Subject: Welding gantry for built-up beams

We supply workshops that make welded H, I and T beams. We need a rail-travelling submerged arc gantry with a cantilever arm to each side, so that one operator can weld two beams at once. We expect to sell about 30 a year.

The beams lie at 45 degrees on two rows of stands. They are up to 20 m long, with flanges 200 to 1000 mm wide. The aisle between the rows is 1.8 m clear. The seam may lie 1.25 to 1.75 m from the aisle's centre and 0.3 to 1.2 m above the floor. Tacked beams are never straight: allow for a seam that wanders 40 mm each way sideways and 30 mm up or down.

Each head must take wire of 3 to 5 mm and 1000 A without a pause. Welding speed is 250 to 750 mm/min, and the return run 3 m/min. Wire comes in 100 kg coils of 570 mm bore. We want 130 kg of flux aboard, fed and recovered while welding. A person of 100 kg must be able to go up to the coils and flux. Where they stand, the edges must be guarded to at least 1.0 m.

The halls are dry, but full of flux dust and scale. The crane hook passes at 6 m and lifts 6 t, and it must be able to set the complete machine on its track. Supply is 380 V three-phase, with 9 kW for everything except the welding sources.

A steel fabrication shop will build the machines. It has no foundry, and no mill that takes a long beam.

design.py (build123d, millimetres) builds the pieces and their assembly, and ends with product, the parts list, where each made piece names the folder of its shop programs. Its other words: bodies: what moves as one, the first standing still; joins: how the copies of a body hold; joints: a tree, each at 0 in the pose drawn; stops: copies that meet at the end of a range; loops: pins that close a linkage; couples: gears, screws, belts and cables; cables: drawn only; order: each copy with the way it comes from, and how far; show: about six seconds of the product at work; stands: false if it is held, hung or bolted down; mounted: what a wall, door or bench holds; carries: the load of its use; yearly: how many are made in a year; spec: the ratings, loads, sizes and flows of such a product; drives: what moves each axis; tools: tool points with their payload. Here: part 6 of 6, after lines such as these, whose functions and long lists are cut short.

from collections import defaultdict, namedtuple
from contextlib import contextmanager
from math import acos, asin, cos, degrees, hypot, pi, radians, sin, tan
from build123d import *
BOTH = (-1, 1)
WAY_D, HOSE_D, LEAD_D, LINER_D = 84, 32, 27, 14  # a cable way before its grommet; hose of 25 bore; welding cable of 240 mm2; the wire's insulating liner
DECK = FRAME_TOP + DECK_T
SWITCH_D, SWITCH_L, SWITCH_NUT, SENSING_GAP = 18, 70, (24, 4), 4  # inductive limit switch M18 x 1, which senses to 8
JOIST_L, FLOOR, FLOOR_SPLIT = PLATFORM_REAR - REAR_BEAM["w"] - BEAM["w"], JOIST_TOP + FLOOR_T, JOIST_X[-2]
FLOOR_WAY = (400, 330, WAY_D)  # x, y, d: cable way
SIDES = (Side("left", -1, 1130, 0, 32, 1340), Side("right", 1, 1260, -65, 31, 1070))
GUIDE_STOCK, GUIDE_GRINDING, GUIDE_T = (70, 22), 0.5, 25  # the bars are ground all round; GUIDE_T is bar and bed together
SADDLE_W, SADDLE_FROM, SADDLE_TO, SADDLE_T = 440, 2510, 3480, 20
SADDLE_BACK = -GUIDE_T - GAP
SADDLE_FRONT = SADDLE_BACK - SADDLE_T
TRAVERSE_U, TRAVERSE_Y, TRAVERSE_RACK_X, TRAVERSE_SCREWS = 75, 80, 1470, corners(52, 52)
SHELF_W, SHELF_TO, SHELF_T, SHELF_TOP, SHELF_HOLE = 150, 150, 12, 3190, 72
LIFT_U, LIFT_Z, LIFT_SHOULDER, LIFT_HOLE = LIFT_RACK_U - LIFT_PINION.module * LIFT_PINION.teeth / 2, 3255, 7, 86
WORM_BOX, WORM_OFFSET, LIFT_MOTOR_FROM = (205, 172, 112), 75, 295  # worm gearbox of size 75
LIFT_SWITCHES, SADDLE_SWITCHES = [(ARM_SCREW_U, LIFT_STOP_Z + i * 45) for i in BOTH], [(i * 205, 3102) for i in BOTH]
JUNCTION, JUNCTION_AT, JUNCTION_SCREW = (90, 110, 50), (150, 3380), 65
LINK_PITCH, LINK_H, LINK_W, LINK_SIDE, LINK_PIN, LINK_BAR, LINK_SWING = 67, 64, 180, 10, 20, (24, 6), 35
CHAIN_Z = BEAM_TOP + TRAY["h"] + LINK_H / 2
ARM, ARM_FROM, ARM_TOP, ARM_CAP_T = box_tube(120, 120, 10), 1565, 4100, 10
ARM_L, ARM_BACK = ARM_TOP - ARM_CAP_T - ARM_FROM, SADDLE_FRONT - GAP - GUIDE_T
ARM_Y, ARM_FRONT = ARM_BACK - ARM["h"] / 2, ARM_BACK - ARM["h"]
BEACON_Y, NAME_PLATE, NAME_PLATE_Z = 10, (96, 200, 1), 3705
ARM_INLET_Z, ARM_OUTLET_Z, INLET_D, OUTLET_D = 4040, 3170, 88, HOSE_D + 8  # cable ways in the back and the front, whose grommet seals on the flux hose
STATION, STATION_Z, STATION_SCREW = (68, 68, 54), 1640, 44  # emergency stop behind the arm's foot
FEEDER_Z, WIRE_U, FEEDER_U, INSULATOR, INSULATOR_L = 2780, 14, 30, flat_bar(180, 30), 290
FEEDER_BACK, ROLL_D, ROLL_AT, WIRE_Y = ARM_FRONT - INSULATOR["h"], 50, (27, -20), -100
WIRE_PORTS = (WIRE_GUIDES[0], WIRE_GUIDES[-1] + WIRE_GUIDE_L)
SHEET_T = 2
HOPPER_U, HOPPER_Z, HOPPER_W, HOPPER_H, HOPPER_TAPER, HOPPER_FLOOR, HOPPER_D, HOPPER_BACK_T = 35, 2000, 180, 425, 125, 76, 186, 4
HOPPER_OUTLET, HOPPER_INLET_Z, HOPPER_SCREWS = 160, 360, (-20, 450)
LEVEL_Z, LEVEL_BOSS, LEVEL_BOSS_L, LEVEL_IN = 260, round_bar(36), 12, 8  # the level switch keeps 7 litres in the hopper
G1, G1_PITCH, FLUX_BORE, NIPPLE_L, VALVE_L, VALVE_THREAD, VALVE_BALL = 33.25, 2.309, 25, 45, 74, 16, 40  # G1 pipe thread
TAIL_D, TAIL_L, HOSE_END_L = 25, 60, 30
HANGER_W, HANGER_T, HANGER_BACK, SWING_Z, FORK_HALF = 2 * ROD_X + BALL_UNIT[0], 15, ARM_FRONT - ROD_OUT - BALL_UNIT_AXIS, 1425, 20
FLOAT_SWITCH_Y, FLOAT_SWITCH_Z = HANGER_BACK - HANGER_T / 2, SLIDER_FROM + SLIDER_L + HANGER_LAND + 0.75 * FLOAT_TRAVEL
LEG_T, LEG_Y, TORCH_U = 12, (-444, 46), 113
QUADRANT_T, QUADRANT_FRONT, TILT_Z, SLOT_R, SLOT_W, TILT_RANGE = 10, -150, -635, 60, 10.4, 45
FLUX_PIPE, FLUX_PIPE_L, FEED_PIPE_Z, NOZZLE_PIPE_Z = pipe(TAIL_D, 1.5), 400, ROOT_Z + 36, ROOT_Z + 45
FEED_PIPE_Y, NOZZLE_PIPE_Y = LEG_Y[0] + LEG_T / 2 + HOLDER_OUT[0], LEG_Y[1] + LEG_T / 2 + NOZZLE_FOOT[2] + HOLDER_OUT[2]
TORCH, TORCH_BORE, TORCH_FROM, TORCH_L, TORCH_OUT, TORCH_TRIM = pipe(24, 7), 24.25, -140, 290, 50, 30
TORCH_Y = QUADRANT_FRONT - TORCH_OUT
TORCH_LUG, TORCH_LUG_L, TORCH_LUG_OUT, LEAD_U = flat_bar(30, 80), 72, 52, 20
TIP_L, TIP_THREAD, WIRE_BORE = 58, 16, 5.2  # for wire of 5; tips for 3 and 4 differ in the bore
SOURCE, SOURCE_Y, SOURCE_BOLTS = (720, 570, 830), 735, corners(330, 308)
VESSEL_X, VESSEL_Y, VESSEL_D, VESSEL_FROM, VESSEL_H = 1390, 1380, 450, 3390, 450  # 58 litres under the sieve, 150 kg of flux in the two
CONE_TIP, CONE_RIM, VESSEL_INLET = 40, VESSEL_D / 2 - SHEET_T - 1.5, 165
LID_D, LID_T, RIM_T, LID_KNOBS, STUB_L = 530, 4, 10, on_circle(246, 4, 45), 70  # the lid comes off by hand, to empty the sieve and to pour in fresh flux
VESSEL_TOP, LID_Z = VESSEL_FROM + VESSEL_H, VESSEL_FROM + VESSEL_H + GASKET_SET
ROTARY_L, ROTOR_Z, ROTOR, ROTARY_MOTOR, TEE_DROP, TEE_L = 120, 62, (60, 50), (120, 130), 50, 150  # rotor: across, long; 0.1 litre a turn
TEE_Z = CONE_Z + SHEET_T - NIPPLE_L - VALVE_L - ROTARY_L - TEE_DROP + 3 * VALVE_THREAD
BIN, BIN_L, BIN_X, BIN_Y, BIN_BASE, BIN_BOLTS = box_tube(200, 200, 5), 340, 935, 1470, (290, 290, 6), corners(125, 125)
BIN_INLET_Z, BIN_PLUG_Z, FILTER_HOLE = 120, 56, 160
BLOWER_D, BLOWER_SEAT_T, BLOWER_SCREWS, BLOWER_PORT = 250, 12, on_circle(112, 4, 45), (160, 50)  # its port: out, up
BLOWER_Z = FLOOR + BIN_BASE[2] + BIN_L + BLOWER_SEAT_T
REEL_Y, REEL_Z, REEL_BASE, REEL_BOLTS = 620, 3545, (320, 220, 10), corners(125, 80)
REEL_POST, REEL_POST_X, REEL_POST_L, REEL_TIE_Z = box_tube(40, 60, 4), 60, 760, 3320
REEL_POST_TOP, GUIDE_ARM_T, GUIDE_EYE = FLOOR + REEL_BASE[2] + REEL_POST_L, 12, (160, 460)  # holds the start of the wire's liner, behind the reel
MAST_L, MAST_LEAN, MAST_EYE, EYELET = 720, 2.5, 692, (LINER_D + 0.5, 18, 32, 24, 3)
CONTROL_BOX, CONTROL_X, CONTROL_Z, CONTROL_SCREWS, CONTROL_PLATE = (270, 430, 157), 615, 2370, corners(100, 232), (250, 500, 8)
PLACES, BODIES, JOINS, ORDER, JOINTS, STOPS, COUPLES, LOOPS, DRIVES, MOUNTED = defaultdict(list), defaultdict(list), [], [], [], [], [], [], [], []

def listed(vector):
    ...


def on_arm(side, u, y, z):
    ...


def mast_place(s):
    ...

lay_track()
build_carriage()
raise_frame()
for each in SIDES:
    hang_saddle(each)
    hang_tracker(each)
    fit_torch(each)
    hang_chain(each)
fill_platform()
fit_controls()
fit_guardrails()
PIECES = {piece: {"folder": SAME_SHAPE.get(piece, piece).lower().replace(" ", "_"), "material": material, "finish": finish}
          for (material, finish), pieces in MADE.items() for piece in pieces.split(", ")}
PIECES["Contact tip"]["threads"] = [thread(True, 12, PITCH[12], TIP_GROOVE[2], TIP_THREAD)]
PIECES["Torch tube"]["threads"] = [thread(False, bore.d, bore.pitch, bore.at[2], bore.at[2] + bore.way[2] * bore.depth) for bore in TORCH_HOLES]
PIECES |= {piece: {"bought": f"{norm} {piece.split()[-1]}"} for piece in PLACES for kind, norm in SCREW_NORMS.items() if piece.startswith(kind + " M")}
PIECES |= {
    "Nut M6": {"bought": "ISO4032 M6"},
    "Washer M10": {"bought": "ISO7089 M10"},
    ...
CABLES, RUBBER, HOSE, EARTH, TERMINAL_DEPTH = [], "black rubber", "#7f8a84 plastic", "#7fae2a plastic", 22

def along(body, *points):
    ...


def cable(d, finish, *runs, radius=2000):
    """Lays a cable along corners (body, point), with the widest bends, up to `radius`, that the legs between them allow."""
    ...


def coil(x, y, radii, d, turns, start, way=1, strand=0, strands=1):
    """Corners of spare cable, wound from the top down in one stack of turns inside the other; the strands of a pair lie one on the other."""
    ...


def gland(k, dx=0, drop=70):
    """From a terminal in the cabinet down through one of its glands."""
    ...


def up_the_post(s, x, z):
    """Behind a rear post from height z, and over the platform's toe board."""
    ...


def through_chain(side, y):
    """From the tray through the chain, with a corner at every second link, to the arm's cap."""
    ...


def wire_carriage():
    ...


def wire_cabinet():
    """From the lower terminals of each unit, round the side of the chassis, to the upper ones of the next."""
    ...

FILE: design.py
def wire_platform(side):
    s, c, arm, saddle = side.s, "carriage", side.name + " arm", side.name + " saddle"
    way_x, way_y, _ = FLOOR_WAY
    rear, box_x = SOURCE_Y + SOURCE[1] / 2, CONTROL_X - CONTROL_BOX[0] / 2

    def fixed(*points):
        return along(c, *((s * x, y, z) for x, y, z in points))

    def on_the_arm(*points, body=arm):
        return along(body, *(on_arm(side, *point) for point in points))

    def on_saddle(*points):
        return along(saddle, *((s * (side.x + u), y, z) for u, y, z in points))

    def across(y, d):
        """Over the rear of the deck to the left post."""
        return [(200, y, DECK + d / 2 + 1), (-400, y, DECK + d / 2 + 1)] * (s < 0)

    def to_the_tray(x, y, lane, d):
        return fixed((x, lane, FLOOR + d / 2 + 1), (x, y + 330, FLOOR + d / 2 + 1), (x + 40, y + 10, CHAIN_Z), (1300, y, CHAIN_Z)) + through_chain(side, y)

    # From the deck: mains of the source, work returns, flux unit and saddle
    heap = coil(270, 750, (150,), 30, 4, 0, -1) if s < 0 else coil(270, 750, (190,), 30, 3, 0, -1)
    run = [(420, 1200, DECK + 190), (200, 1480, DECK + 120), (-545, 1480, DECK + 16)] if s < 0 else [(470, 1080, DECK + 230), (590, 1330, DECK + 170), (548, 1580, DECK + 16)]
    cable(30, RUBBER, along(c, *heap[::-1], *run, (s * 545, 1910, DECK + 16), *up_the_post(s, 772, 745)),
          fixed((772, 1480, FLOOR + 16), (772, 1290, FLOOR + 30), (side.source - 90, 1260, 3250), (side.source - 90, 1140, FLOOR + 560), (side.source - 90, rear + 15, FLOOR + 560)))
    for k, i in enumerate(BOTH):
        x, lane, z, low = 738 - 30 * k, 1250 - 30 * k, FLOOR + 140 - 14 * i, 510 - 30 * k
        heap = coil(270, 750, (110,), LEAD_D, 3, 0, -1, k, 2) if s < 0 else coil(270, 750, (228,), LEAD_D, 2, 0, -1, k, 2)
        run = [(380, 1100, DECK + 220 + 30 * k), (200, 1515 + 30 * k, DECK + 170 + 20 * k), (-low, 1515 + 30 * k, DECK + 15)] if s < 0 else \
            [(540, 1100, DECK + 100 + 30 * k), (low, 1560, DECK + 70 + 30 * k)]
        cable(LEAD_D, RUBBER, along(c, *heap[::-1], *run, (s * low, 1885, DECK + 50 + 35 * k), *up_the_post(s, x, 775 + 35 * k)),
              fixed((x, 1480, FLOOR + 15), (x, lane, FLOOR + 15), (side.source - 120, lane, z), (side.source - 120, rear + 29, z)))
    box_x_at, box_z = BIN_X + 88, BLOWER_Z + 140
    cable(8, RUBBER, along(c, *gland(4, s * 4.2), *across(1620, 8), (s * 445, 1880, 715), *up_the_post(s, 680, 850)),
          fixed((690, 1620, box_z), (box_x_at, 1620, box_z), (box_x_at, BIN_Y + 28, box_z)), radius=150)
    x, z = VESSEL_X - ROTARY_MOTOR[0] - 15, TEE_Z + TEE_DROP - VALVE_THREAD + ROTARY_L - ROTOR_Z + 38
    cable(8, RUBBER, fixed((box_x_at, BIN_Y - 28, box_z), (box_x_at, 1300, box_z), (x, 1330, z + 120), (x, VESSEL_Y, z + 70), (x, VESSEL_Y, z)), radius=60)
    box_u, box_y, box_z = JUNCTION_AT[0], SADDLE_BACK + JUNCTION[2] / 2, JUNCTION_AT[1]
    cable(16, RUBBER, along(c, *gland(5 + (s > 0), drop=90), *across(1595, 16), (s * 425, 1880, 740), *up_the_post(s, 655, 880)),
          fixed((665, 1450, FLOOR + 10), (665, 1290, FLOOR + 45), (665, 1040, FLOOR + 45), (665, 900, FLOOR + 10), (665, 380, FLOOR + 10), (1560, 380, FLOOR + 10), (1560, 380, 3400)),
          on_saddle((box_u + 20, 250, box_z + 120), (box_u + 20, 60, box_z), (box_u + 20, SADDLE_BACK + JUNCTION[2], box_z)), radius=110)
    cable(10, RUBBER, fixed((box_x, -20, 2520), (way_x, -20, 2520), (way_x - 18, way_y - 10, 2650), (way_x - 18, way_y - 10, FLOOR + 110), (way_x - 18, 440, FLOOR + 110), (470, 680, FLOOR + 8),
                            (470, 950, FLOOR + 8), (480, 1075, FLOOR + 110), (side.source, 1075, 3300), (side.source, 1090, FLOOR + 640), (side.source, rear + 1, FLOOR + 640)))

    # On the saddle: motors and limit switches
    top, bottom, lane = box_z + JUNCTION[1] / 2, box_z - JUNCTION[1] / 2, -5.5
    cable(10, RUBBER, on_saddle((box_u - 25, box_y + 8, top), (box_u - 25, box_y + 8, top + 45), (TRAVERSE_U - 10, 0, top + 45), (TRAVERSE_U - 10, 0, SHELF_TOP + 204)))
    motor_u, motor_y, motor_z = LIFT_U - WORM_OFFSET, SADDLE_BACK + WORM_BOX[2] / 2, LIFT_Z + LIFT_MOTOR_FROM + 55
    cable(10, RUBBER, on_saddle((box_u - JUNCTION[0] / 2, box_y - 10, top - 20), (-30, box_y - 10, top - 20), (-60, 90, 3350), (-300, 90, 3250), (-390, 20, 3450),
                                (-350, motor_y, motor_z), (motor_u - 94, motor_y, motor_z)))
    for k, (u, z) in enumerate(LIFT_SWITCHES):
        y = -42 - 6 * k
        cable(4, RUBBER, on_saddle((u, SADDLE_FRONT + SWITCH_L, z), (u, -5, z), (lane, -5, z), (lane, y, z + 10), (lane, y, 3285), (box_u - 30, y, 3285), (box_u - 30, y, bottom)))
    for (u, z), i in zip(SADDLE_SWITCHES, BOTH):
        edge, tail = i * (SADDLE_W / 2 + 14), -GUIDE_T - SENSING_GAP - SWITCH_L
        run = [(edge, -55, z - 45), (lane, -55, z - 45), (lane, -55, 3305), (box_u - 20, -55, 3305), (box_u - 20, -55, bottom)] if i < 0 else \
            [(edge, box_y, 3250), (box_u + 30, box_y, 3290), (box_u + 30, box_y, bottom)]
        cable(4, RUBBER, on_saddle((u, tail, z), (u, tail - 18, z), (edge, tail - 18, z), *run))

    # The flux unit's own air hoses
    lid_z, port_z, bin_z = LID_Z + STUB_L, BLOWER_Z + BLOWER_PORT[1], FLOOR + BIN_BASE[2] + BIN_INLET_Z
    cable(HOSE_D, HOSE, fixed((VESSEL_X, VESSEL_Y + VESSEL_INLET, lid_z), (VESSEL_X, VESSEL_Y + VESSEL_INLET, lid_z + 110), (BIN_X, 1745, lid_z + 110),
                              (BIN_X, 1745, bin_z), (BIN_X, BIN_Y + BIN["h"] / 2 - BIN["wall"] + STUB_L, bin_z)), radius=110)
    cable(HOSE_D, HOSE, fixed((BIN_X + BLOWER_PORT[0], BIN_Y, port_z), (1200, BIN_Y, port_z), (1200, 1700, 3050), (VESSEL_X, 1700, TEE_Z), (VESSEL_X, VESSEL_Y + TEE_L / 2, TEE_Z)), radius=110)

    # Through the chain and down inside the arm
    cap, frame, torch = ARM_TOP + LINK_H / 2, side.name + " tracker", side.name + " torch"
    feed_z, nozzle_z, torch_z = SWING_Z + FEED_PIPE_Z + FLUX_PIPE_L, SWING_Z + NOZZLE_PIPE_Z + FLUX_PIPE_L, SWING_Z + TILT_Z + TORCH_FROM + TORCH_L
    wire_y, inlet_z, outlet_y, foot = FEEDER_BACK + WIRE_Y, HOPPER_Z + HOPPER_INLET_Z, ARM_FRONT - HOPPER_BACK_T - HOPPER_OUTLET, ARM_FROM - 30

    def into_the_arm(y, turn, u, rise, inside):
        """In one bundle that stays clear of both motors and the saddle plate when the arm is right down."""
        z = ARM_INLET_Z + rise
        return on_the_arm((turn, y, cap), (turn, 60, z + 14), (u, -90, z), (u, inside, z))

    cable(HOSE_D, RUBBER, fixed((VESSEL_X, VESSEL_Y - VESSEL_INLET, lid_z), (VESSEL_X, VESSEL_Y - VESSEL_INLET, lid_z + 110), (900, 1240, lid_z + 110)),
          to_the_tray(520, 186, 1240, HOSE_D), into_the_arm(186, 0, 17, 14, -253),
          on_the_arm((17, -253, 3900), (33, -253, 3700), (33, -253, 2280), (0, -250, 2120), (0, -187, 1920), (33, -187, 1720), (33, -187, foot)),
          on_the_arm((100, -110, SWING_Z - 10), (TORCH_U, NOZZLE_PIPE_Y, SWING_Z - 50), (TORCH_U, NOZZLE_PIPE_Y, nozzle_z), body=frame), radius=110)
    cable(HOSE_D, HOSE, fixed((VESSEL_X, VESSEL_Y - TEE_L / 2, TEE_Z), (VESSEL_X, 1105, TEE_Z), (900, 1105, FLOOR + 19)), to_the_tray(622, 282, 1105, HOSE_D),
          into_the_arm(282, -90, -17, 14, -253), on_the_arm((-17, -253, 3850), (0, -240, 3700), (0, -187, 3500), (0, -187, inlet_z + 1), (0, -340, inlet_z - 3)), radius=3 * HOSE_D)
    lug_y = TORCH_Y - TORCH_LUG_OUT - 14
    in_the_arm = ([(35, -218, 3800), (35, -218, 2120), (35, -254, 1920), (35, -254, foot)], [(-35, -218, 3800), (-35, -218, 1920), (0, -222, 1780), (35, -222, 1640), (35, -222, foot)])
    for k, i in enumerate(BOTH):
        z, lane = FLOOR + 140 + 14 * i, 1182 - 32 * k
        cable(LEAD_D, RUBBER, fixed((side.source + 120, rear + 29, z), (side.source + 120, lane, z), (side.source - 200, lane, FLOOR + 15)),
              to_the_tray(556 + 32 * k, 219 + 30 * k, lane, LEAD_D), into_the_arm(219 + 30 * k, -30 - 30 * k, -15 * i, -15, -222), on_the_arm((-15 * i, -222, 3930), *in_the_arm[k]),
              on_the_arm((62 + 32 * k, lug_y + 25 * k, SWING_Z - 20), (62 + 32 * k, lug_y + 10 * k, SWING_Z - 190), body=frame),
              on_the_arm((TORCH_U + i * LEAD_U, lug_y, torch_z + 150), (TORCH_U + i * LEAD_U, lug_y, torch_z + 54), body=torch), radius=3 * LEAD_D)
    box_u, box_top, box_foot = WIRE_U - 215, FEEDER_Z - 51, FEEDER_Z - 214
    cable(12, RUBBER, fixed((box_x, 20, 2490), (way_x + 30, 20, 2490), (way_x, way_y + 18, 2620), (way_x, way_y + 18, FLOOR + 170), (470, 280, FLOOR + 170), (500, 280, FLOOR + 60), (800, 300, FLOOR + 60),
                            (950, 310, CHAIN_Z), (1300, 310, CHAIN_Z)), through_chain(side, 310), into_the_arm(310, -115, -33, -6, -195),
          on_the_arm((-33, -190, 3950), (-42, -190, 3850), (-42, -190, 3480), (0, -220, 3380), (-8, -240, 3280), (-8, -240, ARM_OUTLET_Z), (-8, -330, ARM_OUTLET_Z - 4), (box_u, -340, 3120),
                     (box_u, -405, 2900), (box_u, -405, box_top)), radius=40)
    cable(HOSE_D, HOSE, on_the_arm((HOPPER_U, outlet_y, HOPPER_Z + SHEET_T - NIPPLE_L + 2 * VALVE_THREAD - VALVE_L - TAIL_L), (HOPPER_U, outlet_y, 1760)),
          on_the_arm((75, -400, SWING_Z + 150), (95, -385, SWING_Z - 150), (TORCH_U, FEED_PIPE_Y, feed_z + 100), (TORCH_U, FEED_PIPE_Y, feed_z), body=frame))
    branch = [(box_u + 10, -385, box_top), (box_u + 10, -385, 2900), (-186, -320, 3100), (8, -315, ARM_OUTLET_Z - 8), (8, -240, ARM_OUTLET_Z - 8)]
    cable(6, RUBBER, on_the_arm(*branch, (-42, -262, 3000), (-42, -262, 1800), (-10, -235, STATION_Z + 60), (0, -205, STATION_Z), (0, ARM_BACK, STATION_Z)), radius=30)
    if s > 0:
        cable(6, RUBBER, on_the_arm(*((u + 8 * (k < 3), y, z + 14 * (k > 1)) for k, (u, y, z) in enumerate(branch)), (0, -265, 3400), (0, -265, 4055), (0, ARM_Y + BEACON_Y, 4066),
                                    (0, ARM_Y + BEACON_Y, ARM_TOP - ARM_CAP_T)), radius=30)
    tail_u, tail_y, level_z = -ARM["w"] / 2 - SWITCH_L, ARM_FRONT - HOPPER_BACK_T - HOPPER_D + LEVEL_IN - SWITCH_L, HOPPER_Z + LEVEL_Z
    cable(4, RUBBER, on_the_arm((tail_u, FLOAT_SWITCH_Y, FLOAT_SWITCH_Z), (tail_u - 30, FLOAT_SWITCH_Y, FLOAT_SWITCH_Z), (box_u, -385, 2400), (box_u, -385, box_foot)), radius=25)
    cable(4, RUBBER, on_the_arm((HOPPER_U, tail_y, level_z), (HOPPER_U, tail_y - 25, level_z), (-100, tail_y, level_z), (box_u, -440, 2450), (box_u, -440, box_foot)), radius=25)

    # Welding wire: bare only from the reel to the gland, then in an insulating liner of fixed length, whose loop takes up the arm's moves, and in a second one to the torch;
    # the reels stand without their coils
    x, y, z, eye = REEL_POST_X + GUIDE_EYE[0], REEL_Y + GUIDE_EYE[1], REEL_POST_TOP + GUIDE_ARM_T, (mast_place(1) * Pos(0, 0, MAST_EYE)).position
    cable(4, "copper", fixed((x, REEL_Y + 120, REEL_Z - 262), (x, y, 3430), (x, y, z - 15)), radius=380)
    cable(LINER_D, RUBBER, fixed((x, y, z - 15), (x, y, 4140), (eye.X, 900, eye.Z), (eye.X, -450, eye.Z)),
          on_the_arm((WIRE_U - 150, -700, 4300), (WIRE_U, wire_y, 3650), (WIRE_U, wire_y, FEEDER_Z + WIRE_PORTS[1] + 10)), radius=380)
    cable(LINER_D, RUBBER, on_the_arm((WIRE_U, wire_y, FEEDER_Z + WIRE_PORTS[0] - 10), (WIRE_U, wire_y, 1880), (135, -350, 1620)), on_the_arm((128, -205, SWING_Z - 60), body=frame),
          on_the_arm((TORCH_U, TORCH_Y, torch_z + 280), (TORCH_U, TORCH_Y, torch_z + 10), body=torch), radius=600)


wire_carriage()
wire_cabinet()
for each in SIDES:
    wire_platform(each)

product = {
    "name": "T-frame submerged arc welding gantry with two cantilever arms",
    "yearly": 30,
    "pieces": PIECES,
    "bodies": dict(BODIES),
    "joins": JOINS,
    "joints": JOINTS,
    "stops": STOPS,
    "loops": LOOPS,
    "couples": COUPLES,
    "drives": DRIVES,
    "tools": [{"on": f"Contact tip-{k + 1}", "at": listed(on_arm(side, TORCH_U, TORCH_Y, SWING_Z + TILT_Z + TORCH_FROM - TIP_L)), "payload_kg": 15}
              for k, side in enumerate(SIDES)],
    # Supply rails
    #   380 V, 3 phases and earth, 25 A: hall -> mains cable 18 -> isolator -> main breaker 16 A -> main contactor -> a motor circuit breaker for each inverter and starter, 11 A in all
    #   380 V, 6 A: isolator -> breaker -> power supply and welder control boxes
    #   380 V, 125 A for each welding source: hall -> cable 30, switched and fused at the hall's board
    #   24 V, 10 A: power supply -> circuit protector, 2 A a branch: PLC and safety relay; coils and fan; panel and beacon; switches
    #   32 V, 7 A: each welder control box -> its wire feeder
    #   44 V, 1000 A without a pause: source plus -> 2 x 240 mm2 through the chain -> torch; source minus -> 2 x 240 mm2 -> work, so that no current crosses a wheel
    #   earth: terminal rows -> studs on cabinet, panel, both their covers and the frame; motors, boxes and sources by a core of their cables
    #   The mains cables and work returns end in their coils on the deck, where the hall's festoon and the work clamps take over
    # Drivers and inputs
    #   travel motors, 0.6 A, and their brakes: one inverter each, brake on its relay; cables 14 through the deck
    #   lift motors, 0.6 A, and their brakes: one inverter each, limited to 6 kN upward and 1 kN downward; cable 16 to the saddle's junction box, cable 10 from there
    #   traverse motors, 0.3 A, and their brakes: one reversing starter each; cores of that cable 16, and a cable 10
    #   wire feeders with tachometers: welder control box; cable 12 through the chain. Sources: remote lead 10 from that box
    #   blowers, 3.5 A, and rotary valves, 0.3 A: one motor starter each; cable 8 to the blower's terminal box, and on to the valve
    #   ten limit switches: PLC inputs; cables 5 on the carriage, cables 4 to the junction boxes
    #   two float switches, which stop lowering and traverse, and two level switches, which run the rotary valves: PLC inputs; cables 4 to the feeders' boxes, and cores of cable 12
    #   lamps, buttons, speed knob and display: PLC and inverters; cable 16 to the panel, cables 14 and 12 on to the welder control boxes
    #   emergency stops on the panel and on both arms: two channels of the safety relay, which drops the main contactor, the feeders and the sources' enable; cables 6 and cores of cable 12
    #   beacon: PLC output; cable 6 and cores of cable 12
    #   cabinet fan: on with the 24 V; cable 4 from the terminal row, with slack to lift the cover off
    # Flux goes round all the time while the head welds, 1 litre a metre and 0.75 a minute at most
    #   hopper -> valve -> feed pipe, by its weight; nozzle -> hose -> vessel, where the sieve keeps back the slag
    #   air: vessel -> dust bin and filter -> blower -> feed tee -> hose -> hopper -> vent filter
    #   vessel -> valve -> rotary valve, which keeps suction and pressure apart -> feed tee -> hopper; a level that stays low for a minute ends the weld
    "cables": CABLES,
    "order": ORDER,
    "show": [
        {"move": {"left saddle": 250, "right saddle": 120, "left arm": 720, "right arm": 785}, "seconds": 1.4},
        {"move": {"left arm": 350, "right arm": 415}, "seconds": 1},
        {"move": {"left float": 40, "right float": 40, "left arm": 310, "right arm": 375}, "seconds": 0.4},
        {"move": {"carriage": -1500, "left wire feed": 1440, "right wire feed": 1440, "left reel": 200, "right reel": 200, "left flux rotor": 200, "right flux rotor": 200},
         "seconds": 2.4, "steady": True},
        {"move": {"left float": 0, "right float": 0, "left arm": 650, "right arm": 715}, "seconds": 1},
    ],
    "carries": [{"on": [copy], "newtons": 1000} for copy in ("Middle deck-1", "Inner floor-1", "Reel pin-1")],  # the operator on deck and platform, and a coil of wire
    "stands": False,
    "mounted": MOUNTED,
    "spec": {"grams": 4800000 + 1180000, "volts": 380, "watts": 9000,
             "flows": [{"of": "flux", "bar": 0.15, "in": listed((seat * Pos(0, 0, -20)).position), "out": listed((seat * Pos(0, 0, VALVE_L + 30)).position),
                        "open": {f"{side.name} hopper valve": 0}, "shut": {f"{side.name} hopper valve": 90}, "bore": 20} for side, seat in zip(SIDES, PLACES["Valve body"])]},
}
